**Kick-off: metal powder bed 3D printer, large format**

Contract manufacturers of tooling and turbine parts want to print large metal parts that they now weld together from several pieces. We will build them a production printer that melts metal powder by laser, layer on layer, under argon.

**Performance**
- Parts up to 450 x 450 x 450 mm, with 900 kg of metal and powder on the plate. The load must stay up if power fails.
- Average output of at least 18 cm³ an hour.
- Layers of 20 to 80 µm, each step repeatable within 25 µm.
- Build plate heated to 180 °C. Oxygen below 1,000 ppm while melting.
- Builds run unattended for days. Neither powder supply nor filter dust may stop one.

**Fits with**
- The finished build leaves covered, to cool elsewhere, on the customers' existing cart. The cart's rolling surface is 840 mm above the floor. Its two docking pins need 20 mm sockets, 700 mm apart and 835 mm up.
- The existing powder unit delivers from above and takes surplus back at the rear, both through 60.3 mm tube.
- Site supplies: 400 V three-phase with neutral at 32 A, air at 6 bar, argon at 4 bar. There is no cooling water.

**Size and handling**
- At most 3.4 x 3.4 m on the floor, 3.6 m high, and 15 t without powder. It is craned in whole.

**Safety**
- Laser class 1 to IEC 60825-1 with the machine shut.
- Emergency stop 0.6 to 1.7 m above the floor.
- Filter dust can ignite in air, so nobody may meet it dry.

**Making it**
- Ten machines a year. We are special-machine builders, with fabrication and machining. This volume won't carry large dedicated tooling, and our big sheets don't fit the tumbler, so their edges are finished by hand.

**Design reasoning**

## What the build asks for

I rate the build at 500 mm cube. Solid steel of that size is 0.5³ x 7,850 = 981 kg. With plate and piston I design for 1,200 kg, and with the moving lift, gas pressure and seal friction for 18.5 kN on the screw.

The cart sets the bed height. Its surface at 840, a 25 mm container ledge, 565 mm of piston travel and 90 mm of piston and build plate put the bed at 1,520 mm.

## A lift that must get out of the way

The container rolls out over the lift, so the lift's head must drop below 840.

| Option | At the brief's limits | Result |
|---|---|---|
| Screw under the plate | A 450 mm build needs 485 mm of stroke. With the head's underside at 770 when lowered, stroke and an 83 mm nut leave 130 mm above the sole. An in-line gear motor is 277 mm long. | Needs a pit or a side drive, and the screw stands under the powder seals |
| Column behind, with a cantilevered knee | 600 mm of stroke fits above the sole | Chosen, at the price of an overhang |

The load hangs 450 mm from the screw, on blocks 460 mm apart. Each block sees 11.8 x 450/460/2 = 5.8 kN plus its share of the knee's weight, and is rated 77.6 kN.

A 2.39 N m servo through 20:1 and a 10 mm lead gives 25 kN. The drive limits the torque to 58 N m, because the coupling is rated 60. A scale reading 0.1 µm closes the loop on the build lift.

## Powder for a build taller than its store

A supply piston beside the bed doses evenly. At 1.5 layers per dose, a 450 mm build needs 675 mm of supply travel. That would put the knee at 17 mm, below the sole's top at 72. I give it 560 mm, enough for 373 mm of build, and refill the sleeve from a hopper on the chamber roof. A box with 13 equal holes lays the refill as a ridge along the roller.

## Recoating from one side

| Option | Result |
|---|---|
| Rails front and rear | Stiff, but the front rail stands in the smoke outlet and between operator and bed |
| Both rails behind a brushed partition | Clean rails and a free bed; the arm is a cantilever. Chosen |

The arm is 180 wide, 150 deep at its root and 50 at its tip. A scraper pushes the dose, and a 100 mm roller, 540 long, spreads and compacts it. Two strips under the arm are ground at assembly until the roller runs level. The 1,500 mm stroke takes 4.7 s at 320 mm/s.

## Two beams that stay in register

One beam would draw the whole section line by line. Two 500 W lasers share it. Mirrors turning ±11° deflect the beam ±22°, so from 670 mm up each head reaches at least 670 x tan 22° = 271 mm, and the fields overlap at the middle.

Heads on the chamber roof would be simplest. But if the stainless roof warms by 30 K, heads 250 mm apart spread by 250 x 17e-6 x 30 = 0.13 mm. They stand instead on a separate steel bridge, which meets the chamber's beam collars through soft lip seals.

## Heat, gas and dust

- **Plate:** four 500 W cartridges heat it. At 180 °C the 516 mm piston grows 0.7 mm a side, inside 2 mm of clearance. A fibre ring stops powder, and a rubber lip below it holds argon.
- **Chamber:** relief is set at 50 mbar. The roof then carries 1.91 x 1.20 m x 5 kPa = 11.5 kN, or 0.8 kN on each of fourteen M10 screws.
- **Filters:** argon pulses clean the first cartridge during the build. Before opening, its vessel is flooded. Its shell and cone hold about 136 l, which takes 14 minutes at 10 l/min. The fine filter's dust would meet the air dry too, so it is flooded as well: 27 + 13 = 40 l, in 4 minutes. A hand valve keeps this water from the blower, and drains it through a hose. The hopper's vent filter can't be flooded over the powder. It stands on a coupling that shuts both halves, comes off closed and is flooded elsewhere. It ends 64 mm under the roof, and needs an estimated 30 to lift off.
- **Cooling:** lasers and blower draw 5.8 kW, so I fit a 7 kW chiller with its own flue. The plate's heater could add up to 2 kW, 7.8 in all. How much of that reaches the water during a build must be worked out; over 1.2 kW calls for a larger chiller.

## Materials and processes for ten a year

| Pieces | Material | Process, and what it asks |
|---|---|---|
| Base, legs, bridge | S355 | Sawn and flame cut, welded; closed tubes are vented, seats milled after welding |
| Lift columns; knees | GJL-300; GJS-600 | Cast on foam patterns, with openings for the cores; each has its guide and screw seats milled in one holding |
| Table | 304L, 60 mm plus a 4 mm rail shoulder | Milled all over |
| Sleeves | 304L | Milled plate, running faces ground; rim milled after welding |
| Chamber | 304L | Laser or plasma cut, welded, then bored and tapped |
| Pistons; build plate | 304; P20 | Milled, seats ground |
| Piston seals | Felt; FKM | Cut; pressed in a simple two-plate mould that parts clear of the sealing edge |
| Recoater arm, carriage, cheeks | 6061-T6 | Milled |
| Roller; scraper | 440C; 420 | Turned or laser cut, hardened, ground |
| Container tracks | C45 | Milled from bar |
| Vessels, ducts | 304 | Rolled, spun, mandrel bent; ducts share a 90 mm radius |
| Casing frame; doors | S235; DC01 | Sawn and welded; laser cut and folded, with relieved corners; edges of the largest sheets brushed by hand |
| Surrounds | 6063-T6, corners 6061-T6 | Extruded lengths, milled corners |
| Front panels | Acrylic | Laser cut |

Dedicated tools are the mould for the 522 mm square lip ring, the surround's extrusion die and the cones' spinning former. Whether ten machines a year carry them isn't shown until they are priced.

**Bought:** drives, screws, rails, bearings, lasers, scanners, windows, chiller, blower, valves, filter cartridges, sensors, controls, latches and fasteners.

## Order of assembly

1. Weld and machine the base; set it on six wedges.
2. Build both lifts on the bench and bolt them down.
3. Hang sleeves, tracks and overflow bin under the table; lower it on and dowel it to the columns.
4. Fit recoater and gas blocks, then the chamber.
5. Set the bridge, then the scan heads.
6. Add hopper, gas loop, lasers, chiller and cabinet.
7. Lower the casing over everything; fit service panel and roof.

## Check against the brief

| Target | Verdict |
|---|---|
| 450 mm cube | Met: 516 mm plate, 565 mm of piston travel, beams reach at least 271 mm front and rear |
| Carry 900 kg | To be proof-loaded; drive, screw and guides are sized for 1,200 kg |
| Hold without power | To be tested; estimated brake torque at the screw is 48 N m, and 18.5 kN needs 29 |
| 18 cm³/h | To be tested |
| Layers of 20 to 80 µm, within 25 µm | To be tested; the roller's lift under compaction and the error of knee and screw may together not vary by over 25 µm between layers |
| 180 °C; oxygen under 1,000 ppm | To be tested |
| Unattended builds | To be tested; hopper refill and pulse cleaning are fitted |
| Cart and powder unit | Sizes met: rollers at 840, 20 mm sockets 700 apart at 835, 60.3 mm couplings; a lid slides onto the container before it rolls out. To be tested with both: the powder unit must also blow in conveying argon at the rear, and the cart must hold up the tail of the stop that keeps the container in; the customers have yet to confirm both |
| Supplies | Met but for the chiller, whose size is open (see Cooling): the busiest phase carries 8.7 + 8 + 5.5 + 5.5 = 27.7 A, which leaves 4.3 A for a larger one; air at 6 bar, argon at 4 bar. Water for flooding the filters must be brought to the machine |
| 3.4 x 3.4 x 3.6 m | Met: 3,006 x 3,019 x 3,255 mm over latches, stop button and signal tower |
| 15 t | To be weighed; specified at 13,608 kg without powder and water |
| Craned in whole | To be proof-loaded; legs and deck sockets take four 100 mm bars |
| Laser class 1 | To be tested; filter windows, guard lock and eleven door switches are fitted |
| Stop at 0.6 to 1.7 m | Met: 1.604 m |
| No dry filter dust | To be tested: the first filter's vessel, the dust drum and the fine filter are flooded before opening, and the hopper's vent filter comes off closed. In the fine filter the water rises to 222 mm above the shell's foot, over a cartridge that ends at 20 + 165 = 185 |

These weak spots remain:

- **Knee:** it tilts an estimated 0.024 mrad per kN. At 900 kg that is 8.8 x 0.024e-3 x 500 = 0.11 mm across the bed, building up over the whole job. The customers must say whether their parts allow it.
- **Recoater arm:** compaction lifts the roller's front end an estimated 0.05 mm, which the ground strips can't correct. This matters most on 20 µm layers. If the force stays the same, the step is true from the second layer on (20 + 50 - 50 = 20 µm); at an estimated 500 N, a change of 250 N between layers would use up the 25 µm (250 / 500 x 50 = 25) and leave nothing for the error of knee and screw. The force must be measured layer by layer, and the arm deepened if it varies too much.
- **Piston lip:** it may reach 195 °C with the plate at 200, which leaves the rubber little margin. Its maker must confirm its life at that heat, or the compound must change.
- **Supply sleeve:** its piston stops 40 mm below the table, so that depth of powder is never used.
- **Container change:** argon leaks through the shutter's 1 mm of play until the seal is blown up onto it. It can suffocate the operator: the controls must shut off the argon and vent the chamber's pressure through the roof before the seal lets go, and a battery oxygen alarm beside the centre doors, 1.34 m up, sounds at 19.5% oxygen. The leak must still be worked out against the ventilation of the customer's room.

The release waits for the tests of the flooding and of the argon safeguards, as both protect people.

design.py (build123d, millimetres) builds the pieces and their assembly, and ends with product, the parts list, where each made piece names the folder of its shop programs. Its other words: bodies: what moves as one, the first standing still; joins: how the copies of a body hold; joints: a tree, each at 0 in the pose drawn; stops: copies that meet at the end of a range; couples: gears, screws, belts and cables; followers: pushed along until they touch; order: each copy with the way it comes from, and how far; show: about six seconds of the product at work; bends: pressed aside as the other moves; yearly: how many are made in a year; spec: the ratings, loads, sizes and flows of such a product; drives: what moves each axis; tools: tool points with their payload; harnesses: wires and cables with their ends, holds and runs, cut to length. Part 1 of 10:

FILE: design.py
"""Metal powder bed printer: two fibre lasers, a roller recoater and a removable 500 mm build container."""
import math
from collections import defaultdict, namedtuple

from build123d import *


X, Y, Z = Vector(1, 0, 0), Vector(0, 1, 0), Vector(0, 0, 1)


def pm(size, centre=0):
    return centre - size, centre + size


def grown(span, by):
    return span[0] - by, span[1] + by


def row(first, step, count):
    return [first + k * step for k in range(count)]


def grid(xs, ys, zs):
    """All points with these coordinates; each is one number or several."""
    xs, ys, zs = [v if isinstance(v, (list, tuple)) else [v] for v in (xs, ys, zs)]
    return [(x, y, z) for x in xs for y in ys for z in zs]


def level(points, z):
    return [(p[0], p[1], z) for p in points]


def shifted(points, x=0, y=0, z=0):
    return [(p[0] + x, p[1] + y, p[2] + z) for p in points]


def bolt_circle(d, z=0, angles=(45, 135, 225, 315)):
    return [(d / 2 * math.cos(math.radians(a)), d / 2 * math.sin(math.radians(a)), z) for a in angles]


# ---- Fasteners: pitch, clearance hole, counterbore, head and key of ISO 4762 screws
PITCH = {3: 0.5, 4: 0.7, 5: 0.8, 6: 1, 8: 1.25, 10: 1.5, 12: 1.75, 16: 2, 20: 2.5}
CLEAR = {3: 3.4, 4: 4.5, 5: 5.5, 6: 6.6, 8: 9, 10: 11, 12: 13.5, 16: 17.5, 20: 22}
COUNTERBORE = {4: 8, 5: 10, 6: 11, 8: 15, 10: 18, 12: 20}
HEAD = {4: 7, 5: 8.5, 6: 10, 8: 13, 10: 16, 12: 18, 16: 24, 20: 30}
SOCKET = {4: 3, 5: 4, 6: 5, 8: 6, 10: 8, 12: 10, 16: 14, 20: 17}
RELIEF = {10: (7.7, 3), 16: (13, 4), 20: (16.4, 5)}  # DIN 76 groove behind a turned thread: diameter, width
M12_FINE = (12, 1)  # inductive switches
G_QUARTER, G_HALF, G_ONE = (13.16, 1.337), (20.96, 1.814), (33.25, 2.309)  # ISO 228 pipe threads: diameter, pitch
PANEL_HOLE = 22.3  # IEC 60947-5-1
LATCH_HOLE, LATCH_FLATS = 22.5, 20.2
WELD_VENT = 10  # in every tube that welding closes

# ---- Datums of the inner machine
DECK_Z = 312
BED_Y, BED_Z = -800, 1520  # middle of the build plane
SUPPLY_X = -720
OVERFLOW_X = 465
DUCT_D, DUCT_WALL, DUCT_R = 60.3, 2.9, 90  # stainless tube and its bend radius
DUCT_BORE = DUCT_D - 2 * DUCT_WALL
SOCKET_DEPTH = 25  # how far a duct enters a valve or coupling
RETURN_X, RETURN_Z, RETURN_END_Y = 50, 420, 1360  # where the powder return reaches the rear
FEED_END_Z = 2828  # where the powder feed reaches the roof

# ---- Materials and finishes
S235, S355, DC01, C45 = "mild steel S235", "structural steel S355", "steel DC01", "steel C45"
SS304, SS304L, ALU = "stainless steel 304", "stainless steel 304L", "aluminium 6061-T6"
PALE, DARK, BLACK, GREY = "#d6d6d6 paint", "#404040 paint", "#141414 paint", "#8d9399 paint"
STAINLESS, ANODISED, BLACK_ANODISED, ZINC, BLACKENED = "stainless steel", "aluminium", "black anodised aluminium", "zinc steel", "blackened steel"

# ---- Bought drive parts, catalogue sizes
Servo = namedtuple("Servo", "square circle screw spigot flange shaft reach length")
Gearbox = namedtuple("Gearbox", "square circle screw spigot spigot_h flange shaft reach length ratio motor")
Guide = namedtuple("Guide", "width height waist pitch screw sink top gap block_w body_w flange block_l holes tap")
BallScrew = namedtuple("BallScrew", "d lead length nut_d nut_l flange_d flange_t flats circle angles end_d end_l nipple")
Support = namedtuple("Support", "bore width height axis ears crown across along screw fixed_l cover inner free_l bearing_d bearing_w nut_d nut_l")
Coupling = namedtuple("Coupling", "d length hub")
Chain = namedtuple("Chain", "inner_h inner_w height width radius pitch bracket screw")
SERVO_80 = Servo(80, 90, 6, 70, 8, 19, 35, 150)
SERVO_60 = Servo(60, 70, 5, 50, 7.5, 14, 30, 100)
GEARBOX_90 = Gearbox(90, 100, 6, 80, 10, 8, 22, 48, 127, 20, SERVO_80)
GEARBOX_60 = Gearbox(60, 70, 5, 50, 7, 6, 16, 37, 78, 5, SERVO_60)
GUIDE_45 = Guide(45, 38, 33, 105, 12, 17, 60, 9.5, 120, 84, 22, 139.4, (80, 100), 12)
GUIDE_25 = Guide(23, 22, 16.6, 60, 6, 9, 36, 5.5, 70, 47, 14, 84, (45, 57), 8)
SCREW_40 = BallScrew(40, 10, 750, 63, 83, 93, 14, 70, 78, (15, 45, 135, 165, 195, 225, 315, 345), 25, 38, 56)
SCREW_32 = BallScrew(32, 32, 1700, 58, 71, 92, 15, 68, 74, (30, 150, 210, 330), 20, 30, 38)
SUPPORT_30 = Support(30, 128, 89, 51, 78, 76, 102, 23, 12, 45, 14, 63, 32, 62, 16, 48, 16)
SUPPORT_25 = Support(25, 106, 80, 48, 70, 64, 85, 22, 10, 42, 12, 58, 30, 52, 15, 43, 14)
COUPLING_60, COUPLING_15 = Coupling(66, 83, 31), Coupling(49, 59, 22)
LIFT_CHAIN, ROLLER_CHAIN = Chain(25, 57, 35, 73, 100, 46, 40, 6), Chain(18, 37, 25, 49, 75, 31, 30, 5)
TIE_HOLE = 7  # a cable tie goes through two of them
GLAND_M16, GLAND_M20, GLAND_M25 = (16, 1.5), (20, 1.5), (25, 1.5)
KEY = (5, 20)  # DIN 6885, 5 x 5 x 20
KEYS = {16: (5, 2), 22: (6, 2.5), 25: (8, 1.9)}  # DIN 6885 on each shaft, the last of the low form: its width, and how far it stands out

# ---- Base: only its black underside and its levelling wedges show. The seats of table, lifts and bridge are milled in one holding after welding.
BEAM, BASE_PLATE_T = (200, 200, 12.5), 40
BASE_Z = DECK_Z - BASE_PLATE_T - BEAM[1]
BASE_X, BASE_Y = 1310, 1360
SIDE_BEAM_X, PIT_BEAM_X, CROSS_BEAMS_Y = BASE_X - BEAM[0] / 2, 430, (-1260, 130, 700, 1260)
PIT = (-1005, 285), (-1000, 0)  # opening in the deck for the lifts
DECK_EYES = grid(pm(SIDE_BEAM_X), (-650, 450), 0)  # M20, for the swivel rings that lift the bare base
LIFTING_BORE, LIFTING_Z = 102, 75  # the whole machine hangs on four bars of 100, this far above the deck: in the front legs and in two sockets
LIFTING_SOCKET_L, LIFTING_SOCKET_Y = 300, 320  # behind the aft side doors
WEDGE, WEDGES = (200, 250), grid(pm(SIDE_BEAM_X), (-1010, -150, 1000), 0)
WEDGE_ROOM = 330  # the circle in which a wedge turns as it is screwed on

# ---- Table legs, about the middle of the bed
TABLE_T = 60
TABLE_UNDER = BED_Z - TABLE_T
LEGS = grid((-1160, 700), (-390, 640), 0)
LEG_PLATE, LEG_PLATE_T = (230, 300), 30
LEG_SCREWS = [(-70, -125, 0), (70, 125, 0)]
ALL_LEG_SCREWS = [p for x, y, _ in LEGS for p in shifted(LEG_SCREWS, x, y)]
STOWING_AT = (-BEAM[0] / 2, 0, 1000)  # from the foot of the left rear leg: shutter and container lid hang here during a build

# ---- Lifts, about the middle of their sleeve, heights from the floor with the knee at the top
BUILD_STROKE, SUPPLY_STROKE, SUPPLY_DOWN = 600, 560, 500
LIFT_FORCE = 25000  # N: 2.39 N m x 20 x 0.94 on a 10 mm lead at 0.9
LIFT_TORQUE_LIMIT = 1.3  # set in the servo drive: 58 N m on the coupling, 32.5 kN on the thrust bearings
COLUMN_HALF, COLUMN_Y, COLUMN_WALL = 230, (445, 740), 25
COLUMN_FLANGE_HALF, COLUMN_FLANGE_Y, COLUMN_FLANGE_T = 275, 785, 40
COLUMN_SCREWS = grid(pm(254), (475, 763), 0)
COLUMN_DOWELS, DOWEL = grid(pm(254), 620, 0), (12, 60)  # they square each lift to its opening in the table
DOWEL_DEPTH, DOWEL_SLOT = DOWEL[1] - COLUMN_FLANGE_T + 3, (DOWEL[0] + 2, DOWEL[0] + 0.04)  # in the table; the slot takes up the error of their pitch
DOWEL_HOLES, DOWEL_SLOTS = [grid((x, x + SUPPLY_X), y, 0) for x, y, _ in COLUMN_DOWELS]  # the left dowel of each lift locates it, the right one only squares it
COLUMN_BAYS = [(z, z + 420) for z in row(BASE_Z + COLUMN_FLANGE_T, 444, 3)]  # cored rooms between the ribs
CHANNEL_HALF, LIFT_SCREW_Y = 115, 450
CHANNEL_Y = LIFT_SCREW_Y + SUPPORT_30.axis
LIFT_RAIL_X, LIFT_RAIL_Y, LIFT_RAIL_Z, LIFT_RAIL_L = 170, 440, 830, 1220
LIFT_BLOCKS_Z = (900, 1360)
RAIL_PAD_HALF, LIFT_DATUM_H = 35, 8
RAIL_DATUM_X, BLOCK_DATUM_X = LIFT_RAIL_X + GUIDE_45.width / 2, LIFT_RAIL_X - GUIDE_45.block_w / 2  # the right rail and its blocks bear on shoulders
SIDE_PAD_X, SIDE_PAD_Y, SIDE_PAD_Z = COLUMN_HALF + 4, (450, 530), (560, 1340)  # carries the scale on one column and the chain on the other
PLUG_WINDOW = pm(40), (1250, 1390)  # behind the motor
SADDLE_HALF, SADDLE_Y = 235, (310, LIFT_RAIL_Y - GUIDE_45.top)
SADDLE_T, SADDLE_GRIP, SADDLE_WINDOW_HALF = SADDLE_Y[1] - SADDLE_Y[0], 40, 66
BUFFER_H = 20
KNEE_Z = (BASE_Z + BUFFER_H + BUILD_STROKE, TABLE_UNDER - BUFFER_H)
LOWER_BUFFER, UPPER_BUFFER = (0, 280, 0), (-LIFT_RAIL_X, sum(SADDLE_Y) / 2, 0)
LIFT_NUT_Z, LIFT_SHOULDER_Z, LIFT_GEARBOX_Z = 800, 898, 1085
THRUST_LEDGE_H, THRUST_LEDGE_Z = 6, (872, LIFT_SHOULDER_Z + 2)  # the fixed support stands on it, so that its screws take no shear
KNEE_ARM_HALF, KNEE_NOSE_Y, KNEE_PAD_H, NUT_LUG_HALF, NUT_LUG_H = 160, -120, 5, 56, 70
KNEE_RIB_X, KNEE_RIB_Y, KNEE_RIB_Z = (76, 104), (400, 490), 1200  # two ribs behind the saddle run beside the drive, in the column's channel
BRACKET_TOP_T, COUPLING_ROOM = 22, 70
BRACKET_T, BRACKET_SCREWS = 15, grid(pm(55), CHANNEL_Y, (1015, 1050))
SCALE_Y, SCALE_Z, SCALE_L, SCALE_HOLES, SCALE_HEAD_Z = 481, 950, 761, 716, 1250
SCALE_BRACKET_T, SCALE_BRACKET_SCREWS, SCALE_HEAD_SCREWS = 6, grid(0, 350, pm(20)), grid(0, 438, pm(20))
RAM_Z, RAM_FLANGE_D, RAM_FLANGE_T, RAM_SCREWS = (830, 1370), 230, 25, bolt_circle(200)
KNEE_ROOM = pm(KNEE_ARM_HALF - 38), (-75, 210), (KNEE_Z[0] + 38, RAM_Z[0] - 42)  # the arm is a box, cored through a port in each side
KNEE_PORT_Y, KNEE_PORT_Z = (55, 145), grown(KNEE_ROOM[2], -2)
RAM_TUBE, RAM_PASSAGE, RAM_PORT_D, RAM_PORT_Z = (170, 12.5), 100, 70, 1200  # the head's lines run down inside the ram
LIFT_CHAIN_AT = (SUPPLY_X + SIDE_PAD_X, sum(SIDE_PAD_Y) / 2, 640)  # its fixed end, in the middle of the stroke
LIFT_CARRIER_T, LIFT_CARRIER_Z = 16, LIFT_CHAIN_AT[2] + BUILD_STROKE / 2
LIFT_CARRIER_SCREWS = grid(sum(SADDLE_Y) / 2, (-55, -25), 0)  # as (y, z), the z from the chain's moving end
HEAD_HALF, COOLING_T, INSULATION_T, HEATER_T = 200, 25, 15, 20
HEAD_T = COOLING_T + INSULATION_T + HEATER_T
HEAD_SCREWS, SPACER_D = grid(pm(107), pm(107), 0), 40  # ceramic spacers round the screws carry the build; the board between them only insulates
SHOULDER_SCREW, HEATER_FLOAT = (10, 25), 0.2  # ISO 7379: the heater plate has this play beside the shoulders and under the heads
HEATER_SEAT = SHOULDER_SCREW[1] - INSULATION_T - HEATER_FLOAT
HEATER_SLOT, HEATER_HEAD_ROOM = 3, 20  # the slots point to its middle; at 250 C each moves 0.8 outward
CARTRIDGES, CARTRIDGE_L, CUT_OUT_AT = grid((-145, -70, 70, 145), HEAD_HALF, HEATER_T / 2), 380, (0, HEAD_HALF, HEATER_T / 2)
CLAMP_D, CLAMP_ROOM, CLAMP_SCREWS, ADAPTER_BORE = 100, 110, bolt_circle(80), 140
COOLING_BORES_X, COOLING_BORE_D, CARTRIDGE_D = pm(130), 8, 10
WATER_PORTS = grid(COOLING_BORES_X, 150, 0)

# ---- Pistons and sleeves
BORE, SLEEVE_WALL, DOCK_GAP = 520, 25, 2
PISTON_Z, PISTON_T, PISTON_RIM_T, PISTON_R = RAM_Z[1] + HEAD_T, 25, 8, 12
PISTON_BOSS, SKIRT_PLAY = (pm(225), pm(225), 20), 0.2  # the top's skirt reaches down round the base's boss, and carries the seals
PISTON_RECESS = grown(PISTON_BOSS[0], SKIRT_PLAY / 2), grown(PISTON_BOSS[1], SKIRT_PLAY / 2), PISTON_BOSS[2]
PISTON_HALF = BORE / 2 - 2  # at 200 C the piston grows 0.8 toward each wall
GAS_SEAL_T, GAS_SEAL_SQUEEZE, POWDER_SEAL_SQUEEZE = 6, 1, 1.8
GAS_SEAL_HEEL, GAS_LIP_T, GAS_LIP_RISE, GAS_LIP_H = 7, 1.5, 3.5, 4  # the lip rises at 45 degrees to its edge, and ends in a land
SEAL_SECTION, PISTON_SCREWS = 12, grid(pm(210), pm(110), 0)
PULL_STUD_L, PIN_SPANNER_D = 22, 4.5
PLATE_T, PLATE_SCREWS, PLATE_EYES = 40, grid(pm(240), pm(240), 0), grid(pm(200), pm(240), 0)
ENTRY_BEVEL = 2  # on the sleeve's mouth and the build plate's upper edges
LEDGE_Z, LEDGE_T, LEDGE_HALF, LEDGE_OPENING, LEDGE_R = 865, 25, (320, 300), 440, (12, 20)
SLEEVE_H = TABLE_UNDER - DOCK_GAP - LEDGE_Z
WALL_LINE = (BORE + SLEEVE_WALL) / 2
WALL_REBATE, WELD_LAND, WALL_EYES, WALL_EYE_Z = 3, 6, pm(150), SLEEVE_H - 70
LOCK_PIN_X, LOCK_PIN_Y, LOCK_PIN_D, LOCK_STROKE = 303, -200, 15.9, 25
LEDGE_HOLES = grid(pm(LOCK_PIN_X), pm(-LOCK_PIN_Y), 0)  # for lock pins or hangers
HANGER_L, HANGER_STUD = TABLE_UNDER - LEDGE_Z, 30
SLEEVE_HANGER, TRACK_HANGER = (30, 27, 16), (50, 46, 20)  # bar, spanner, thread

# ---- Container tracks
TRACK_X, TRACK_Y, TRACK_Z = (255, 380), (-530, 330), (770, LEDGE_Z)
TRACK_GUIDE_X, TRACK_R, LOCK_PLAY, LOCK_SLOT = LEDGE_HALF[0] + 0.3, 10, 0.1, 3
ROLLER_BAR_X, ROLLER_BAR_H, ROLLER_BAR_L, ROLLER_BAR_Y = 274, 25, 800, -110
ROLLER_BAR_Z, ROLLER_BAR_SCREWS = LEDGE_Z - LEDGE_T - ROLLER_BAR_H, grid(0, pm(250), 0)
HANGER_X, HANGERS_Y, HANGER_PILOT = 350, (-400, 240), 5  # each hanger's foot sits in a bored recess of its track
TRACK_EYES_Y, TRACK_EYE, TRACK_LIP = row(20, 140, 3), (20, 15), 4  # a tie goes round the lip that each bore leaves at the lower edge
CYLINDER_SQUARE, CYLINDER_L, CYLINDER_SCREWS = 65.5, 70, grid(pm(23.25), pm(23.25), 0)  # ISO 21287, bore 50
LOCK_ROD_D, LOCK_RELIEF_D, LOCK_ROD_Z, LOCK_STUD_L = 16, 18, 8 + LOCK_STROKE, 14
CONTAINER_TRAVEL, CART_SOCKET = 1100, (20, 40)  # the transfer cart's two pins enter the tracks' ends
DROP_STOP_AT, DROP_STOP_T, DROP_STOP_W, DROP_STOP_Z = (300, -510, 800), 12, 28, (-100, 60)  # its pivot; its tail and head from there
DROP_STOP_SLOT = pm(DROP_STOP_T / 2 + 0.5, DROP_STOP_AT[0])
DROP_STOP_BED = DROP_STOP_SLOT, (TRACK_Y[0] - 20, DROP_STOP_AT[1] + DROP_STOP_Z[1] + 10), 6.2  # the head lies down in it
SWITCH_GAP, DOCK_SWITCH_AT = 2, (290, LEDGE_HALF[1], LEDGE_Z - LEDGE_T / 2)  # it sees the docked container's ledge

# ---- Table and recoater, about the middle of the build plane
TABLE, TABLE_R, OPENING_R = ((-1310, 850), (-540, 790)), 15, 10
OVERFLOW_SLOT = pm(45, OVERFLOW_X), pm(275)
OVERFLOW_SCREWS = grid(pm(68), (-240, 0, 240), 0)
DOCK_SEAL_W, DOCK_SEAL_R, DOCK_GROOVE, DOCK_STEM_AT, DOCK_STEM_L = 16, 16, 20, (330, 100), 40
DOCK_CHANNEL = (WALL_LINE - 5, DOCK_STEM_AT[0] + 10), pm(8, DOCK_STEM_AT[1]), 5  # for the seal's air stem
SHUTTER_T, SHUTTER_HALF, SHUTTER_Y, SHUTTER_R, SHUTTER_PLAY = 5, 298, (-570, 302), 12, 1
SHUTTER_GRIP, SHUTTER_EYE_Y = 40, -500
SHUTTER_WAY, SHUTTER_WAY_H = (pm(SHUTTER_HALF + SHUTTER_PLAY), grown(SHUTTER_Y, SHUTTER_PLAY), SHUTTER_R), SHUTTER_T + SHUTTER_PLAY  # in the table's underside, open to the front
SHUTTER_FRAME, SHUTTER_FRAME_T = (pm(320), (TABLE[1][0], SADDLE_Y[0] - 1)), 15
SHUTTER_FRAME_GAP, SHUTTER_FRAME_SCREWS = (pm(290), (SHUTTER_Y[0], 294)), grid(pm(309), (-260, 190), 0)
CONTAINER_LID_T, CONTAINER_LID_HALF, CONTAINER_LID_FRONT, CONTAINER_LID_SKIRT, CONTAINER_LID_HOLLOW = 1.5, 287, -292.5, 14, 12
PARK_X, RECOAT_TRAVEL = -1090, 1500
RECOAT_FORCE = 1050  # N: 1.27 N m x 5 x 0.97 on a 32 mm lead at 0.9
RECOAT_RAILS_Y, RECOAT_RAIL_L = (480, 670), 1740
RECOAT_MID_X, RECOAT_Y = PARK_X + RECOAT_TRAVEL / 2, sum(RECOAT_RAILS_Y) / 2
RECOAT_SHOULDER_X = 531
RECOAT_DATUM_H = 4
RAIL_DATUM = pm(RECOAT_RAIL_L / 2, RECOAT_MID_X), pm(5, RECOAT_RAILS_Y[1] + GUIDE_25.width / 2 + 5)  # the rear rail bears on this shoulder
CARRIAGE_HALF, CARRIAGE_Y, CARRIAGE_BLOCKS_X = 110, grown(RECOAT_RAILS_Y, 40), pm(65)
CARRIAGE_TUNNEL_Z = 88
RECOAT_NUT_X = 40  # the nut's flange, from the carriage's middle
ARM_HALF, ARM_Z = 90, (110, 160)
ARM_TOP, ARM_RAMP_Y, ARM_STEP_Y = 260, (-60, 200), 615  # the arm deepens toward its root
ARM_SCREWS, ARM_SCREW_Z = grid(CARRIAGE_BLOCKS_X, RECOAT_RAILS_Y, 0), 140  # one over each block
FITTING_STRIP = (60, 5)  # two under the arm, ground at assembly until the roller runs level with the table
CARRIAGE_TOP, CARRIAGE_SCREW_Z = ARM_Z[0] - FITTING_STRIP[1], 84
ROLLER_D, ROLLER_L, ROLLER_GAP, SCRAPER_GAP = 100, 540, 0.1, 0.2
SCRAPER_T, SCRAPER_BEVEL = 8, (7.5, 13)
ROLLER_Z = ROLLER_D / 2 + ROLLER_GAP
CHEEK_Y, CHEEK_T, CHEEK_BOTTOM, CHEEK_GROOVE, CHEEK_RELIEF_D = 275, 30, 6, 3, 36
BEARING, BEARING_Y, BEARING_GRIP = (20, 42, 12), 287, 0.01  # 6004, on a k5 seat
ROLLER_SEAL, ROLLER_SHOULDER_D, ROLLER_ROOT_R, LEAD_IN = (30, 42, 7), 26, 3, 1
TENSION_RING, TENSION_WEB, TAKE_UP = (80, 6), 5, (-4, 1)  # the gearbox slides in slots to tension the belt
GEARBOX_SEAT = CHEEK_T - TENSION_RING[1] - TENSION_WEB
CHEEK_SCREWS_X, SCRAPER_SCREWS = pm(65), grid(0, row(-200, 200, 3), sum(ARM_Z) / 2)
PULLEY_TEETH, BELT_PITCH, BELT_L, PULLEY_BORE, PULLEY_L = 30, 5, 450, 16, 28
KEY_FLOOR = PULLEY_BORE / 2 - 3
PULLEY_D = PULLEY_TEETH * BELT_PITCH / math.pi - 1.14
ROLLER_MOTOR_Z = ROLLER_Z + (BELT_L - PULLEY_TEETH * BELT_PITCH) / 2
PULLEY_Y = -CHEEK_Y - CHEEK_T - 2
GUARD_T, GUARD_SKIN, GUARD_SCREWS = 36, 3, [(-37, ROLLER_Z + 20, 0), (37, ROLLER_MOTOR_Z - 40, 0)]
HOOD_L, HOOD_T, HOOD_SCREWS = 210, 1.5, [(-66, 60, 0), (66, 150, 0)]
CABLE_GROOVE, CABLE_GROOVE_H = (pm(15), (ARM_RAMP_Y[0], ARM_STEP_Y + 20), 10), 14
ROLLER_CHAIN_AT, TRAY_X, TRAY_T = (RECOAT_MID_X + 25, 692, 175), (-1120, -235), 3  # its fixed end, in the middle of the travel; the loop points to the left
TRAY_Y, TRAY_SCREWS = (698, 727), grid(row(-940, 330, 3), 709, 0)
ROLLER_CARRIER_X, ROLLER_CARRIER_Y, ROLLER_CARRIER_T = (26, ARM_HALF), 653, 3
ROLLER_CARRIER_SCREWS, ROLLER_TIE_X, ROLLER_WEB_TIE = grid((32, 78), 634, 0), ROLLER_CHAIN.bracket + 20, (75, ROLLER_CARRIER_Y - ROLLER_CARRIER_T / 2, ARM_TOP - CABLE_GROOVE_H / 2)
END_SWITCHES = grid(pm(RECOAT_TRAVEL / 2 + CARRIAGE_HALF - 5, RECOAT_MID_X), CARRIAGE_Y[1] + SWITCH_GAP, 70)  # the carriage's rear face passes them
END_STOP_T, END_STOP_SCREWS = 25, grid(0, pm(31), 0)
END_STOPS_X = pm(RECOAT_TRAVEL / 2 + CARRIAGE_HALF + BUFFER_H + END_STOP_T / 2, RECOAT_MID_X)
GAS_Y, GAS_Z, GAS_BLOCK = 388, 55, (580, 76, 94)
GALLERY_D, GAS_BLOCK_BEVEL, GAS_FOOT_T = 56, 15, 12
GAS_HOLES_X, SUCTION_HOLES_Z = row(-253, 22, 24), GAS_Z - 18
NOZZLE_HOLES, SUCTION_HOLES = (10.5, 10.5, 11, 11.5), (12, 11.5, 11, 10)  # six of each, from the closed end to the duct: they even out the flow along the bed
NOZZLE_FACE, PLENUM, PLENUM_DEPTH = 62, (pm(265), (6, 66), 10), 20
GAS_SCREEN_T, GAS_SCREEN_SLOT, GAS_SCREEN_PITCH, GAS_SCREEN_SCREWS = 2, (60, 6), (66, 11), grid(pm(278), 38, 0)
GAS_BLOCK_SCREWS = [(side * (GAS_BLOCK[0] / 2 + 10), side * 25, 0) for side in (-1, 1)]
PARTITION_Y, PARTITION_T = 430, 3
BRUSH_ROOM = 25  # above and below the arm, for the bristles to bend in
ARM_SLOT = grown((ARM_Z[0], ARM_TOP), BRUSH_ROOM)
KERB_SCREWS = grid(row(-995, 700, 3), PARTITION_Y + 16, 0)

# ---- Process chamber, about the middle of the build plane
CHAMBER, CHAMBER_H = ((-1250, 660), (-470, 730)), 500
WALL_T, CHAMBER_ROOF_T, FLANGE_T, FLANGE_W = 20, 25, 20, 60
GEARBOX_RELIEF, GEARBOX_RELIEF_H = ((CHAMBER[0][1] + WALL_T, TABLE[0][1]), pm(55, RECOAT_Y), 6), 5
GEARBOX_SEAL_D, GEARBOX_SEAL_SET, DUCT_PASSAGE = 52.8, 0.8, 61
CHAMBER_TOP = CHAMBER_H + CHAMBER_ROOF_T
CHAMBER_FRONT = CHAMBER[1][0] - WALL_T
FLANGE_LINE = [grown(span, 42) for span in CHAMBER]
CHAMBER_SCREWS = grid(row(-1135, 420, 5), FLANGE_LINE[1], 0) + grid(FLANGE_LINE[0], (-200, 260), 0)
CHAMBER_DOWELS = grid(FLANGE_LINE[0][1], grown(CHAMBER[1], -25), 0)  # they bring the right wall's bores into line with the ball screw and the gas blocks
CORD, CORD_GROOVE, CHAMBER_CORD_R = 5, (6.5, 4), 20
SPONGE, SPONGE_GROOVE, SPONGE_R = (10, 5), (11, 3.5), 37  # the seals of door and service covers
CHAMBER_CORD = grown(CHAMBER[0], 12), grown(CHAMBER[1], 12)
HATCH = pm(300), (55, 435)  # the opening in the front wall, as (x, z)
HATCH_DOOR, HATCH_DOOR_R, HATCH_T, HATCH_GAP = (pm(360), grown(HATCH[1], 30)), 12, 25, 1
HATCH_SEAL = grown(HATCH[0], 12), grown(HATCH[1], 12)
HATCH_PIVOT, HATCH_HINGES_Z, HATCH_HINGE_T = (-385, 35), (90, 400), 30  # the pin: x, and its distance from the wall
HATCH_END_PLAY = 0.8  # under the pins' heads; the welded blocks and ears stray by 0.5
DOOR_CLAMPS, DOOR_KNOB_AT = grid(382, (80, 410), 0), (310, 150)
SERVICE_HOLE, SERVICE_COVER_T, SERVICE_COVER_SCREWS = (pm(285), pm(160)), 15, grid(pm(200), pm(188), 0)
SERVICE_COVER, SERVICE_SEAL = [[grown(span, by) for span in SERVICE_HOLE] for by in (40, 12)]
LEFT_COVER_AT, REAR_COVER_AT = (0, 230), (-905, 290)  # as (y, z), at the supply bed and the parked roller; as (x, z), at the rails, screw and chain
KEY_HOLE_AT = (614, SUPPORT_25.axis)  # in the rear wall, for the key of the coupling's clamp screw
GASKET_T, GASKET_SET, PANE_ROOM = 2, 1.6, 0.5
SIGHT, SIGHT_LAP, SIGHT_T = (pm(230), (85, 315)), 12, 10  # the door's window
SIGHT_REBATE, SIGHT_R, SIGHT_FRAME_T = [grown(span, SIGHT_LAP + PANE_ROOM) for span in SIGHT], 15, 12
SIGHT_GASKET_T, SIGHT_GASKET_SET = 3, 2  # closed-cell EPDM sponge
SIGHT_SCREWS = grid((-252, 0, 252), grown(SIGHT[1], 22), 0)
GUARD_LOCK_AT, GUARD_LOCK_SCREWS, GUARD_TARGET_T, GUARD_TARGET_SCREWS = (392, 245), grid(0, pm(70), 0), 4, grid(-56, pm(20), 0)
HEADS_X, LASER_WINDOW, LASER_APERTURE = pm(125), (220, 10), 200
WINDOW_SEAT_D, WINDOW_SEAL_T, WINDOW_SEAL_SET = LASER_WINDOW[0] + 4, 3, 2.4  # two gaskets of L section seal and centre each window
WINDOW_SEAT_H, BEAM_COLLAR_WALL, BEAM_SEAL_H = LASER_WINDOW[1] + 2 * WINDOW_SEAL_SET, 3, 20
WINDOW_FRAME, WINDOW_FRAME_T, WINDOW_FRAME_SCREWS = (pm(255), pm(122)), 12, grid((-220, 0, 220), pm(85), 0)
ROOF_PORTS = grid(580, (-300, -190, -80, 140), 0)  # G1/2: oxygen twice, pressure, argon
BALANCE_PORT = (-845, 330, 0)  # G1/2: the hopper breathes through it, behind the supply bed
PURGE_BAR, PURGE_X, PURGE_BORE, PURGE_JET_D, PURGE_JETS_X = (25, 30), (-250, CHAMBER[0][1]), 16, 2, row(-220, 20, 23)
DROP_TUBE_Z, DROP_SLOT = (CHAMBER_TOP - 15, CHAMBER_TOP + 35), (pm(11), pm(26), 10)
SPREADER_HALF, SPREADER_H, SPREADER_W, SPREADER_T = BORE / 2, 220, 24, 2  # inside; a heap as steep as 43 degrees still reaches its ends
SPREADER_HOLES_X, SPREADER_HOLE_D = row(-240, 40, 13), 8
LAMP_AT, LAMP_SCREWS = (-330, 330), grid(pm(255), 0, 0)
LAMP_GLAND_AT, ROLLER_GLAND_AT = (-680, PARTITION_Y - 16), (-70, 200)  # in the roof, as (x, y); in the rear wall, as (x, z)
BRUSH_X = grown(CHAMBER[0], -3)
DUCT_FLANGE_T, DUCT_SEAL_D, DUCT_FLANGE_SCREWS = 10, 65.4, grid(pm(46), 0, 0)

# ---- Optics bridge
BRIDGE_X, BRIDGE_Y = 390, 210
BRIDGE_COLUMN, BRIDGE_BEAM = (300, 300, 16), (200, 300, 12.5)
BRIDGE_FOOT, BRIDGE_FOOT_T, BRIDGE_TOP = 400, 40, 2460
ARM_CAP_T, CAP_INSET = 8, 5  # a cap stands back from its tube's edge for a fillet weld
BRIDGE_FOOT_SCREWS = grid(pm(175), pm(175), 0)
BRIDGE_SCREWS = [p for x in pm(BRIDGE_X) for p in shifted(BRIDGE_FOOT_SCREWS, x, BRIDGE_Y)]
BRIDGE_ARM_Y = (BED_Y - 330, BRIDGE_Y - BRIDGE_COLUMN[1] / 2)
OPTICS_Z, OPTICS_T, OPTICS_DATUM_H, OPTICS_PLATE = 2130, 50, 5, (pm(450), (-300, 800))
OPTICS_BORE, COLLAR_ROOM = 150, LASER_APERTURE + 16

# ---- Scan heads, about the beam's exit on the optics plate
SCAN_BOX, SCAN_H, SCAN_WALL, SCAN_LID_H, SCAN_LID_SKIN = (pm(110), (-90, 420)), 110, 12, 70, 6
OPTICS_DATUM = pm(HEADS_X[1] + SCAN_BOX[0][0]), grown(SCAN_BOX[1], -20)  # both heads bear on this rib
SCAN_SCREWS, SCAN_LID_SCREWS = grid(pm(80), -60, 0) + grid(0, 390, 0), grid(pm(104), -30, 0) + grid(0, 414, 0)
BEAM_X, BEAM_Z = 45, 60  # the incoming beam runs along -y
BEAM_D, BEAM_EXIT_D, SCAN_GLAND_X = 36, 110, -45
GALVO_D, GALVO_L, MIRROR_REACH = 40, 70, 42
MOUNT_T, MOUNT_ARCH, MOUNT_SCREWS = 30, (22, 18), grid((-32, 76), MIRROR_REACH + 15, 0)
OBJECTIVE_Y, FOCUS_Y, FOCUS_STROKE = 150, 290, 8
COLLIMATOR_PORTS, FIBRE_PLUG_L = grid(0, -23, (35, 85)), 240
LENS_FOOT_SCREWS, COLLIMATOR_SCREWS = grid(pm(38), 0, 0), bolt_circle(62, 0, (90, 210, 330))

# ---- Hopper and filter vessels, heights from the foot of the shell
VESSEL_D, VESSEL_WALL, CONE_H, SPIGOT_L = 400, 2, 230, 50
CONE_SEAT_D, CONE_SKIRT, CONE_KNUCKLE = 68, 20, 5  # a flat for the spigot, a straight edge for the shell, and the radius at both
SHORT_SHELL, LONG_SHELL = 220, 1000
RIM_D, RIM_T, LID_T = 460, 10, 10
LID_SCREWS, LID_PORTS = bolt_circle(436, 0, range(0, 360, 60)), grid(0, pm(175), 0)
LID_SPIGOT = SPIGOT_L - LID_T  # how far it stands above the lid
FILTER_PORTS = LID_PORTS + bolt_circle(2 * LID_PORTS[1][1], 0, [135])
VENT_FILTER_D, VENT_FILTER_H, VENT_FILTER_OUTLET = 70, 200, (0, 18, 110)
BAFFLE_HALF, BAFFLE_Z, BAFFLE_T = 109, (340, LONG_SHELL), 3  # it ends 60 under the cartridge
BAFFLE_X = math.sqrt((VESSEL_D / 2 - VESSEL_WALL) ** 2 - BAFFLE_HALF ** 2)
BLOW_PIPE_D, BLOW_PIPE_HOLE, PULSE_PORTS = 26.9, 27, grid(pm(11), -40, 95)  # argon, and the pilot's air
DRUM_D, DRUM_H, DRUM_VALVE_Z = 220, 290, 325
DRUM_PORTS, DRUM_EARTH_AT = grid(-50, pm(55), DRUM_H), (20, -85, DRUM_H)
ELEMENT_NECK, FILTER_SEAT_Z = (56, 2), 10  # each cartridge is screwed home on its own gasket
LEG_T, LEG_W, LEG_LAP, LEG_FOOT_D = 6, 50, 80, 480
LEG_ANGLES = {"Short shell": (60, 180, 300), "Long shell": (45, 135, 225, 315)}
THREE_FEET, FOUR_FEET = [bolt_circle(LEG_FOOT_D, 0, angles) for angles in LEG_ANGLES.values()]
VALVE_L, VALVE_D = 100, 84
VALVE_GAP = VALVE_L - 2 * SOCKET_DEPTH  # between the ends of its two ducts
HOPPER_Z = BED_Z + DROP_TUBE_Z[1] + VALVE_GAP + SPIGOT_L + CONE_H
HOPPER_TOP = HOPPER_Z + SHORT_SHELL + GASKET_SET + SPIGOT_L
FILTER_AT, FINE_FILTER_AT, FILTER_Z = (300, 1050), (900, 270), 1100
RISER_X, SUCTION_Z, BLOWN_Z, CROSSOVER_Z, DOWNCOMER_Y = 790, 2000, 1875, 2420, 520
VENT_ELBOW_D, VENT_ELBOW_HOLE, RELIEF_PORT = 33.7, 34, (-75, 0, 62)
VENT_ELBOW_AT = (RISER_X, 60, BLOWN_Z)  # on the blown duct: behind both filters, and with no valve between it and the chamber
EXHAUST_D, EXHAUST_WALL, EXHAUST_STUB, RELIEF_VALVE_H = 28, 1.5, 50, 120
RETURN_JOG_Y = -26  # the powder return crosses between lift column and bridge
CONVEYING_GAS_Z, CONVEYING_GAS_D = 535, 16  # the recycling unit blows its argon in under the overflow valve, and pushes each batch out as a plug
COOLER_D, COOLER_Z = 160, (540, 840)  # between the ends of its two ducts
COOLER_PORTS = grid(-COOLER_D / 2 - 5, pm(25), 240)
BLOWER_AT, BLOWER_PORTS, BLOWER_PORT_Z, BLOWER_AXIS = (845, 750), pm(55), 48, 175
BLOWER_SCREWS, BLOWER_GLAND = grid(pm(130), (60, 175), 0), (-70, 140, BLOWER_AXIS + 108)
PLANT_SCREWS = shifted(FOUR_FEET, *FILTER_AT) + shifted(THREE_FEET, *FINE_FILTER_AT) + shifted(BLOWER_SCREWS, *BLOWER_AT)
BIN_HALF, BIN_STRAIGHT, BIN_DEPTH, BIN_FLOOR, BIN_FLANGE_T = (50, 280), 400, 760, 50, 10  # overflow bin

# ---- Laser rack and chiller
RACK_AT, RACK_HALF, RACK_H, RACK_ANGLE, RACK_FOOT_T = (-330, 900), (265, 350), 1180, (40, 4), 6
RACK_FRONT, RACK_POSTS_X = RACK_AT[1] - RACK_HALF[1], pm(RACK_HALF[0] - RACK_ANGLE[0] / 2, RACK_AT[0])
RACK_FOOT_SCREWS = grid(pm(190), pm(290), 0)
RACK_SCREWS = shifted(RACK_FOOT_SCREWS, *RACK_AT)
SHELVES_Z, SHELF_T = (700, 1000), 4
LASER, LASER_EAR_SCREWS = (446, 640, 177), grid(pm(232.5), 0, (37.7, 139.3))  # 19 inch, 4 U
FIBRE_EXIT, LASER_WATER = (150, -LASER[1] - 30, 120), grid((-170, -120), -LASER[1], 45)
CHILLER_AT, CHILLER = (-960, 930), (560, 700, 1000)
COLLAR_D, COLLAR_H, COLLAR_WALL = 440, 40, 10  # round the condenser's fan
FLUE_D, FLUE_T, FLUE_GAP, FLUE_ANGLES = COLLAR_D + 2.4, 1, 5, (90, 270)  # the flue takes the warm air out through the roof, and doesn't touch the casing
CHILLER_FOOT_SCREWS = grid(pm(220), pm(CHILLER[1] / 2 + 20), 0)
CHILLER_SCREWS = shifted(CHILLER_FOOT_SCREWS, *CHILLER_AT)
CHILLER_PORTS = {circuit: grid((200, 150), -CHILLER[1] / 2, z) for circuit, z in (("lift", 440), ("laser 1", 620), ("laser 2", 780), ("optics", 920))}
CHILLER_PORTS["gas"] = grid((0, -50), -CHILLER[1] / 2, 720)

# ---- Air and argon panel on the left bridge column
GAS_PANEL_Z, GAS_PANEL, GAS_PANEL_T = 1100, (460, 590), 4
GAS_PANEL_SCREWS, PANEL_UNIT_SCREWS = grid(pm(90), pm(255), 0), grid(pm(185), 0, 0)
PANEL_UNITS = {"Air service unit": -90, "Valve terminal": 70, "Argon controller": 180}
VALVES_X, VALVE_TOP = row(-132, 24, 12), 76
REGULATOR_PORTS, TERMINAL_PORTS = [(150, 0, 41), (130, 28, 76)], [(150, 0, 23), (158, -32, 76)]  # 6 bar, and 1.5 bar for the dock seals
ARGON_BRANCH = (-125, 0, 46)  # for the filter's pulse tank

# ---- Casing
WIDTH, DEPTH, BOTTOM, TOP = 3000, 3000, 110, 2910
CORNER_R, TRIM = 120, 60  # outer corner radius; width and depth of the surround
MID_Z = (BOTTOM + TOP) / 2
TANGENT_X, TANGENT_Z = WIDTH / 2 - CORNER_R, (TOP - BOTTOM) / 2 - CORNER_R
FRAME_Y = DEPTH / 2 - TRIM  # outer faces of the frame, front and rear
SEAM_X, SEAM_Y, SEAM_Z = 490, 110, 1430  # seams between the doors
SKIN = 2
TRIM_WALL, TRIM_BACK = 5, 10  # walls of the surround's extrusion
COVE_LEG, EAVE_GAP = 50, 6

# ---- Casing frame
TUBE, MULLION = (70, 70, 4), (100, 50, 4)
HALF_TUBE, HALF_MULLION = TUBE[0] / 2, MULLION[0] / 2
POST_X, POST_Y = 1390, FRAME_Y - TUBE[0]  # inner faces of the corner posts
RAIL_X, RAIL_Y = POST_X - HALF_TUBE, POST_Y + HALF_TUBE
SILL_Z, HEAD_Z = BOTTOM + 2 * SKIN + HALF_TUBE, TOP - 2 * SKIN - HALF_TUBE
ROOF_Z = HEAD_Z + HALF_TUBE
LASER_SEAM = 630  # the left rear mullion stands beside the lasers' way out
MULLIONS_X = {-1: pm(SEAM_X), 1: (-LASER_SEAM, SEAM_X)}  # at the front and the rear
POST_MITRE = 30
ROOF_PITCH, ROOF_SCREW_X = 920, 435
GRILLE_SLOT, GRILLE_PITCH = (135, 11), (145, 16)
COVER_SCREWS_Y, COVER_HOLE = (-1150, 0, 1150), 7  # ISO 273 coarse for M6, as the screws of roof, eaves, skirts and surrounds stand over 2 m apart
TRIM_SCREWS_X, SKIRT_SCREWS_Y = (-1100, 0, 1100), (-1050, -350, 350, 1050)
TRIM_SCREW_Z = TOP - TRIM / 2 - HEAD_Z
DECK_LUG, DECK_LUG_HOLE = (80, 70, 12), 52  # one on each mullion; they locate the casing, and carry it when the base is lifted
DECK_LUG_SCREWS = [(x, side * (FRAME_Y - MULLION[1] - DECK_LUG_HOLE), 0) for side, xs in MULLIONS_X.items() for x in xs]
FOOT_BUSH_D, FOOT_BUSH_L, FOOT_ROOM = 32, SILL_Z + HALF_TUBE - BOTTOM, 38

# ---- Feet
FRONT_FEET_X, SIDE_FEET_Y = (-1325, -SEAM_X, SEAM_X, 1325), (-1250, 25, 1250)
FOOT_D, FOOT_H, FOOT_STUD = 82, 28, 210

# ---- Doors. On each wall s runs to the right as seen from outside, and depths go inward from the doors' faces.
DOOR_T, DOOR_BEND_R, GLOSS_T, DOOR_GAP, HINGE_GAP, POST_DEPTH = 25, 3, 4, 4, 5, 40
PIVOT_S, PIVOT_DEPTH = 23, 10  # concealed hinge pin, from the post's side and the pan's face
ARM_T, ARM_STOP, LUG_T, PIN_D, HINGE_INSET = 10, 19.8, 10, 8, 170
PIN_L, PIN_HEAD = 12, (13, 5.5)  # ISO 7379; the shoulder leaves 2 of end play for the plate's tolerance and for welding
LUG_BORE = PIN_D + 0.2  # the welding jig holds a door's lugs in line to 0.2
KEEPER_DEPTH, KEEPER_L, KEEPER_T, CAM_L = 50, 50, 4, 45
KEEPER_HEIGHTS = {"Keeper": 44, "Keeper strip": 1020, "Long keeper strip": 2220}
DOOR_PAD = (30, 600)  # the doors of a bay are latched against it
DOOR_X, DOOR_Z = WIDTH / 2 - TRIM - HINGE_GAP, (BOTTOM + TRIM + DOOR_GAP, TOP - TRIM - DOOR_GAP)
DOOR_R = 90  # rounder than the surround, so that the open door clears it
LOWER_Z, UPPER_Z = (DOOR_Z[0], SEAM_Z - 2), (SEAM_Z + 2, DOOR_Z[1])
SIDE_LOWER_Z, SIDE_UPPER_Z = (MID_Z - TANGENT_Z + DOOR_GAP, SEAM_Z - 5), (SEAM_Z + 5, MID_Z + TANGENT_Z - EAVE_GAP)
LOCK_X, CENTRE_LOCK_X, LOCK_Y = 573, 418, 1290
LOWER_LOCK_Z, UPPER_LOCK_Z, LOW_LOCK_Z = 1225, 1650, 425
REAR_LOCK_INSET = 130  # from the seam
SERVICE_Z = (190, 760)  # fixed panel under the rear centre door

# A bay: the door's edges, the side faces of its two posts, the hinge side (-1 left) and the place of its locks
Bay = namedtuple("Bay", "span posts hinge lock")
Door = namedtuple("Door", "bay height locks rounded glazed", defaults=((), False))
LEFT_BAY = Bay((-DOOR_X, -SEAM_X - DOOR_GAP), (-POST_X, -SEAM_X - HALF_MULLION), -1, -LOCK_X)
CENTRE_BAY = Bay(pm(SEAM_X - DOOR_GAP), pm(SEAM_X - HALF_MULLION), -1, CENTRE_LOCK_X)
RIGHT_BAY = Bay((SEAM_X + DOOR_GAP, DOOR_X), (SEAM_X + HALF_MULLION, POST_X), 1, LOCK_X)
FILTER_BAY = LEFT_BAY._replace(lock=-SEAM_X - REAR_LOCK_INSET)
LASER_BAY = Bay(grown((-SEAM_X, LASER_SEAM), -DOOR_GAP), grown((-SEAM_X, LASER_SEAM), -HALF_MULLION), 1, REAR_LOCK_INSET - SEAM_X)
CHILLER_BAY = Bay((LASER_SEAM + DOOR_GAP, DOOR_X), (LASER_SEAM + HALF_MULLION, POST_X), 1, LASER_SEAM + REAR_LOCK_INSET)
FORE_BAY = Bay((2 - FRAME_Y, SEAM_Y - 2), (-POST_Y, SEAM_Y - HALF_MULLION), 1, -LOCK_Y)
AFT_BAY = Bay((SEAM_Y + 2, FRAME_Y - 2), (SEAM_Y + HALF_MULLION, POST_Y), -1, LOCK_Y)


def other_hand(bay):
    return Bay((-bay.span[1], -bay.span[0]), (-bay.posts[1], -bay.posts[0]), -bay.hinge, -bay.lock)

FRONT_DOORS = {
    "Lower left door": Door(LEFT_BAY, LOWER_Z, [LOWER_LOCK_Z], [(-1, -1)]),
    "Lower centre door": Door(CENTRE_BAY, LOWER_Z, [LOWER_LOCK_Z]),
    "Lower right door": Door(RIGHT_BAY, LOWER_Z, [LOWER_LOCK_Z], [(1, -1)]),
    "Upper left door": Door(LEFT_BAY, UPPER_Z, [UPPER_LOCK_Z], [(-1, 1)], True),
    "Upper centre door": Door(CENTRE_BAY, UPPER_Z, [UPPER_LOCK_Z], [], True),
    "Upper right door": Door(RIGHT_BAY, UPPER_Z, [UPPER_LOCK_Z], [(1, 1)], True),
}
RIGHT_DOORS = {
    "Right fore lower door": Door(FORE_BAY, SIDE_LOWER_Z, [LOW_LOCK_Z, LOWER_LOCK_Z]),
    "Right fore upper door": Door(FORE_BAY, SIDE_UPPER_Z, [1625, 2595]),
    "Right aft lower door": Door(AFT_BAY, SIDE_LOWER_Z, [LOW_LOCK_Z, LOWER_LOCK_Z]),
    "Right aft upper door": Door(AFT_BAY, SIDE_UPPER_Z, [1725, 2510]),
}
LEFT_DOORS = {name.replace("Right", "Left"): door._replace(bay=other_hand(door.bay)) for name, door in RIGHT_DOORS.items()}
REAR_DOORS = {
    "Filter door": Door(FILTER_BAY, DOOR_Z, [900, 1800], [(-1, -1), (-1, 1)]),
    "Laser door": Door(LASER_BAY, (SERVICE_Z[1] + DOOR_GAP, DOOR_Z[1]), [900, 1800]),
    "Chiller door": Door(CHILLER_BAY, DOOR_Z, [900, 1800], [(1, -1), (1, 1)]),
}
VENT, VENT_PITCH = (150, 6), (170, 24)  # slots in the rear doors

# ---- Window, screen and controls, as (x, z) on the front
WINDOW_AT, WINDOW, WINDOW_R, WINDOW_LAP = (0, 1680), (510, 315), 25, 10
SCREEN_AT, SCREEN, SCREEN_RIM = (958, 1641), (520, 295), 22
STOP_AT, RESET_AT, USB_AT = (1268, 1604), (1324, 1604), [(1268, 1670), (1324, 1670)]
ALARM_AT = (LOCK_X, 1340)  # beside the centre doors, and below the shutter from which argon leaks
SCREEN_STUDS = grid(pm(SCREEN[0] / 2 + SCREEN_RIM / 2), pm(SCREEN[1] / 2 - 30), 0)

# ---- Signal tower
TOWER_X, TOWER_D, TOWER_SEGMENT, TOWER_BASE, TOWER_STEM = -1243, 70, 37, 55, 172
TOWER_SCREWS = grid(pm(34), 0, 0)

# ---- Service panel, as (s, z) on the rear
MAIN_SWITCH_AT, MAINS_AT, DATA_AT, PANEL_EARTH_AT = (-330, 660), (-330, 420), (-120, 660), (-190, 550)
AIR_AT, ARGON_AT, CONVEYING_GAS_AT = (330, 420), (230, 420), (130, 420)
SERVICE_SCREW_S, SERVICE_SCREWS_Z = 25, grown(SERVICE_Z, -70)
SERVICE_SCREWS = grid(grown((-SEAM_X, LASER_SEAM), -SERVICE_SCREW_S), SERVICE_SCREWS_Z, 0)
BULKHEAD_D, BULKHEAD_SCREWS, UNION_H = 72, grid(pm(48), 0, 0), 22
MAINS_HOLE, SWITCH_TERMINAL_Z, SWITCH_EARTH_Z = 40.5, 70, 54
SWITCH_BOX, SWITCH_BOX_H, SWITCH_BOX_WALL = (pm(65), (-110, 290)), 100, 3  # about the main switch, with y downward; it takes in the mains gland

# ---- Electrical cabinet behind the right fore doors, in the coordinates of its door's wall
CABINET_X, CABINET_Y = 1290, -700
CABINET_HALF, CABINET_DEPTH, CABINET_H, CABINET_END_T = 550, 400, 2000, 4
CABINET_POST = (50, 50, 4)
CABINET_FOOT_SCREWS = grid(pm(440), (150, 300), 0)  # as (s, depth)
CABINET_SCREWS = [(CABINET_X - depth, CABINET_Y + s, 0) for s, depth, _ in CABINET_FOOT_SCREWS]
CABINET_BAY = Bay(pm(CABINET_HALF - SKIN - DOOR_GAP), pm(CABINET_HALF - SKIN - CABINET_POST[0]), 1, -418)
CABINET_DOOR = Door(CABINET_BAY, (CABINET_END_T + DOOR_GAP, CABINET_H - CABINET_END_T - DOOR_GAP), [600, 1400])
FAN_CUTOUT, FAN_THROAT, FAN_AT, OUTLET_AT = 224, 190, (220, 260), (0, 1750)  # the fan in the fore wall, as (depth, z); the outlet in the door
BACKPLATE, BACKPLATE_T, BOSS_D, BOSS_H = (pm(440), (90, 1930)), 3, 40, 20
BACKPLATE_DEPTH = CABINET_DEPTH - SKIN - BOSS_H - BACKPLATE_T
BACKPLATE_SCREWS = grid(pm(420), (115, 1905), 0)
DIN_RAILS = {"DIN rail": 820, "Short DIN rail": 560}
WIRE_DUCTS_Z, WIRE_DUCT, WIRE_DUCT_SCREWS = (600, 912, 1330, 1620), (820, 60, 80), grid(pm(280), 0, 0)
DUCT_SLOT, DUCT_SLOT_PITCH = 14, 20
Module = namedtuple("Module", "width height depth")
DIN_ROWS = [  # each rail with its middle, and what sits on it from left to right
    ("Short DIN rail", (130, 465), ["Terminal group", "Mains terminals"]),
    ("DIN rail", (0, 750), ["Control supply"] * 2 + ["Heater relay"] + ["Contactor"] * 2 + ["Two pole breaker"] * 6 + ["Three pole breaker"] * 3),
    ("Short DIN rail", (-130, 1475), ["Safety relay", "Safety relay", "Terminal group", "Controller", "Input output module", "Input output module"]),
]
DIN_MARGIN, UNIT_LUG, PLATE_EARTH_AT = 25, 12, (-300, 450)
POST_EARTH_AT, DOOR_EARTH_AT = (CABINET_BAY.posts[1], 620, -POST_DEPTH - CABINET_POST[1] / 2), (450, 370, -SKIN)
MODULES = {
    "Mains terminals": Module(200, 60, 52), "Terminal group": Module(130, 48, 42), "Three pole breaker": Module(53.4, 85, 68), "Two pole breaker": Module(35.6, 85, 68),
    "Contactor": Module(45, 85, 97), "Heater relay": Module(22.5, 100, 110), "Control supply": Module(85, 125, 128), "Safety relay": Module(45, 100, 115),
    "Controller": Module(80, 100, 90), "Input output module": Module(100, 100, 90), "End clamp": Module(9, 46, 30),
    "Servo drive": Module(70, 168, 180), "Inverter": Module(140, 184, 158), "Computer": Module(280, 200, 110), "Scanner driver": Module(130, 200, 90),
}
PLATE_UNITS = [("Servo drive", s, 1115) for s in row(-340, 120, 4)] + [("Inverter", 220, 1115), ("Computer", -220, 1830), ("Scanner driver", 60, 1830), ("Scanner driver", 240, 1830)]
BOARD, BOARD_AT, BOARD_STANDOFF = (200, 120, 1.6), (280, 1475), 10
BOARD_SCREWS, BOARD_HOLE = grid(pm(BOARD[0] / 2 - 6), pm(BOARD[1] / 2 - 6), 0), 4.3
BOARD_INPUTS, BOARD_OUTPUTS = ["DOCKED", "PARKED", "FAR_END", "HOPPER_LOW", "HOPPER_FULL"], ["LAMP", "PURGE", "RED", "AMBER", "GREEN", "ENABLE"]
BOARD_PLUG_Y = 46
BOARD_PLUGS = {  # place along the edge, the edge (-1: lower, to the machine; 1: upper), and the net of each pin
    "J1": (-80, 1, ["+24V", "0V"]),
    **{f"J{k + 2}": (x, -1, ["+24S", "0V", net]) for k, (x, net) in enumerate(zip(row(-80, DUCT_SLOT_PITCH, 5), BOARD_INPUTS))},
    "J7": (20, -1, ["+24F", "LAMP"]),
    "J8": (40, -1, ["+24F", "PURGE"]),
    "J9": (60, -1, ["LASER1_A1", "LASER1_A2", "LASER1_B1", "LASER1_B2"]),
    "J10": (80, -1, ["LASER2_A1", "LASER2_A2", "LASER2_B1", "LASER2_B2"]),
    "J11": (-40, 1, ["+24P", *[f"I_{net}" for net in BOARD_INPUTS]]),
    "J12": (0, 1, [f"Q_{net}" for net in BOARD_OUTPUTS]),
    "J13": (40, 1, ["+24F", "RED", "AMBER", "GREEN"]),
    "J14": (80, 1, ["CHAIN_A", "CHAIN_B"]),
}

# ---- Ways for cables and hoses, in the machine's coordinates
PUSH_IN_L = 16
Channel = namedtuple("Channel", "length width height rungs")
LADDER, RUNG, RUNG_SLOT, RUNG_SLOT_PITCH = Channel(1060, 330, 25, 6), 20, (13, 7), 25
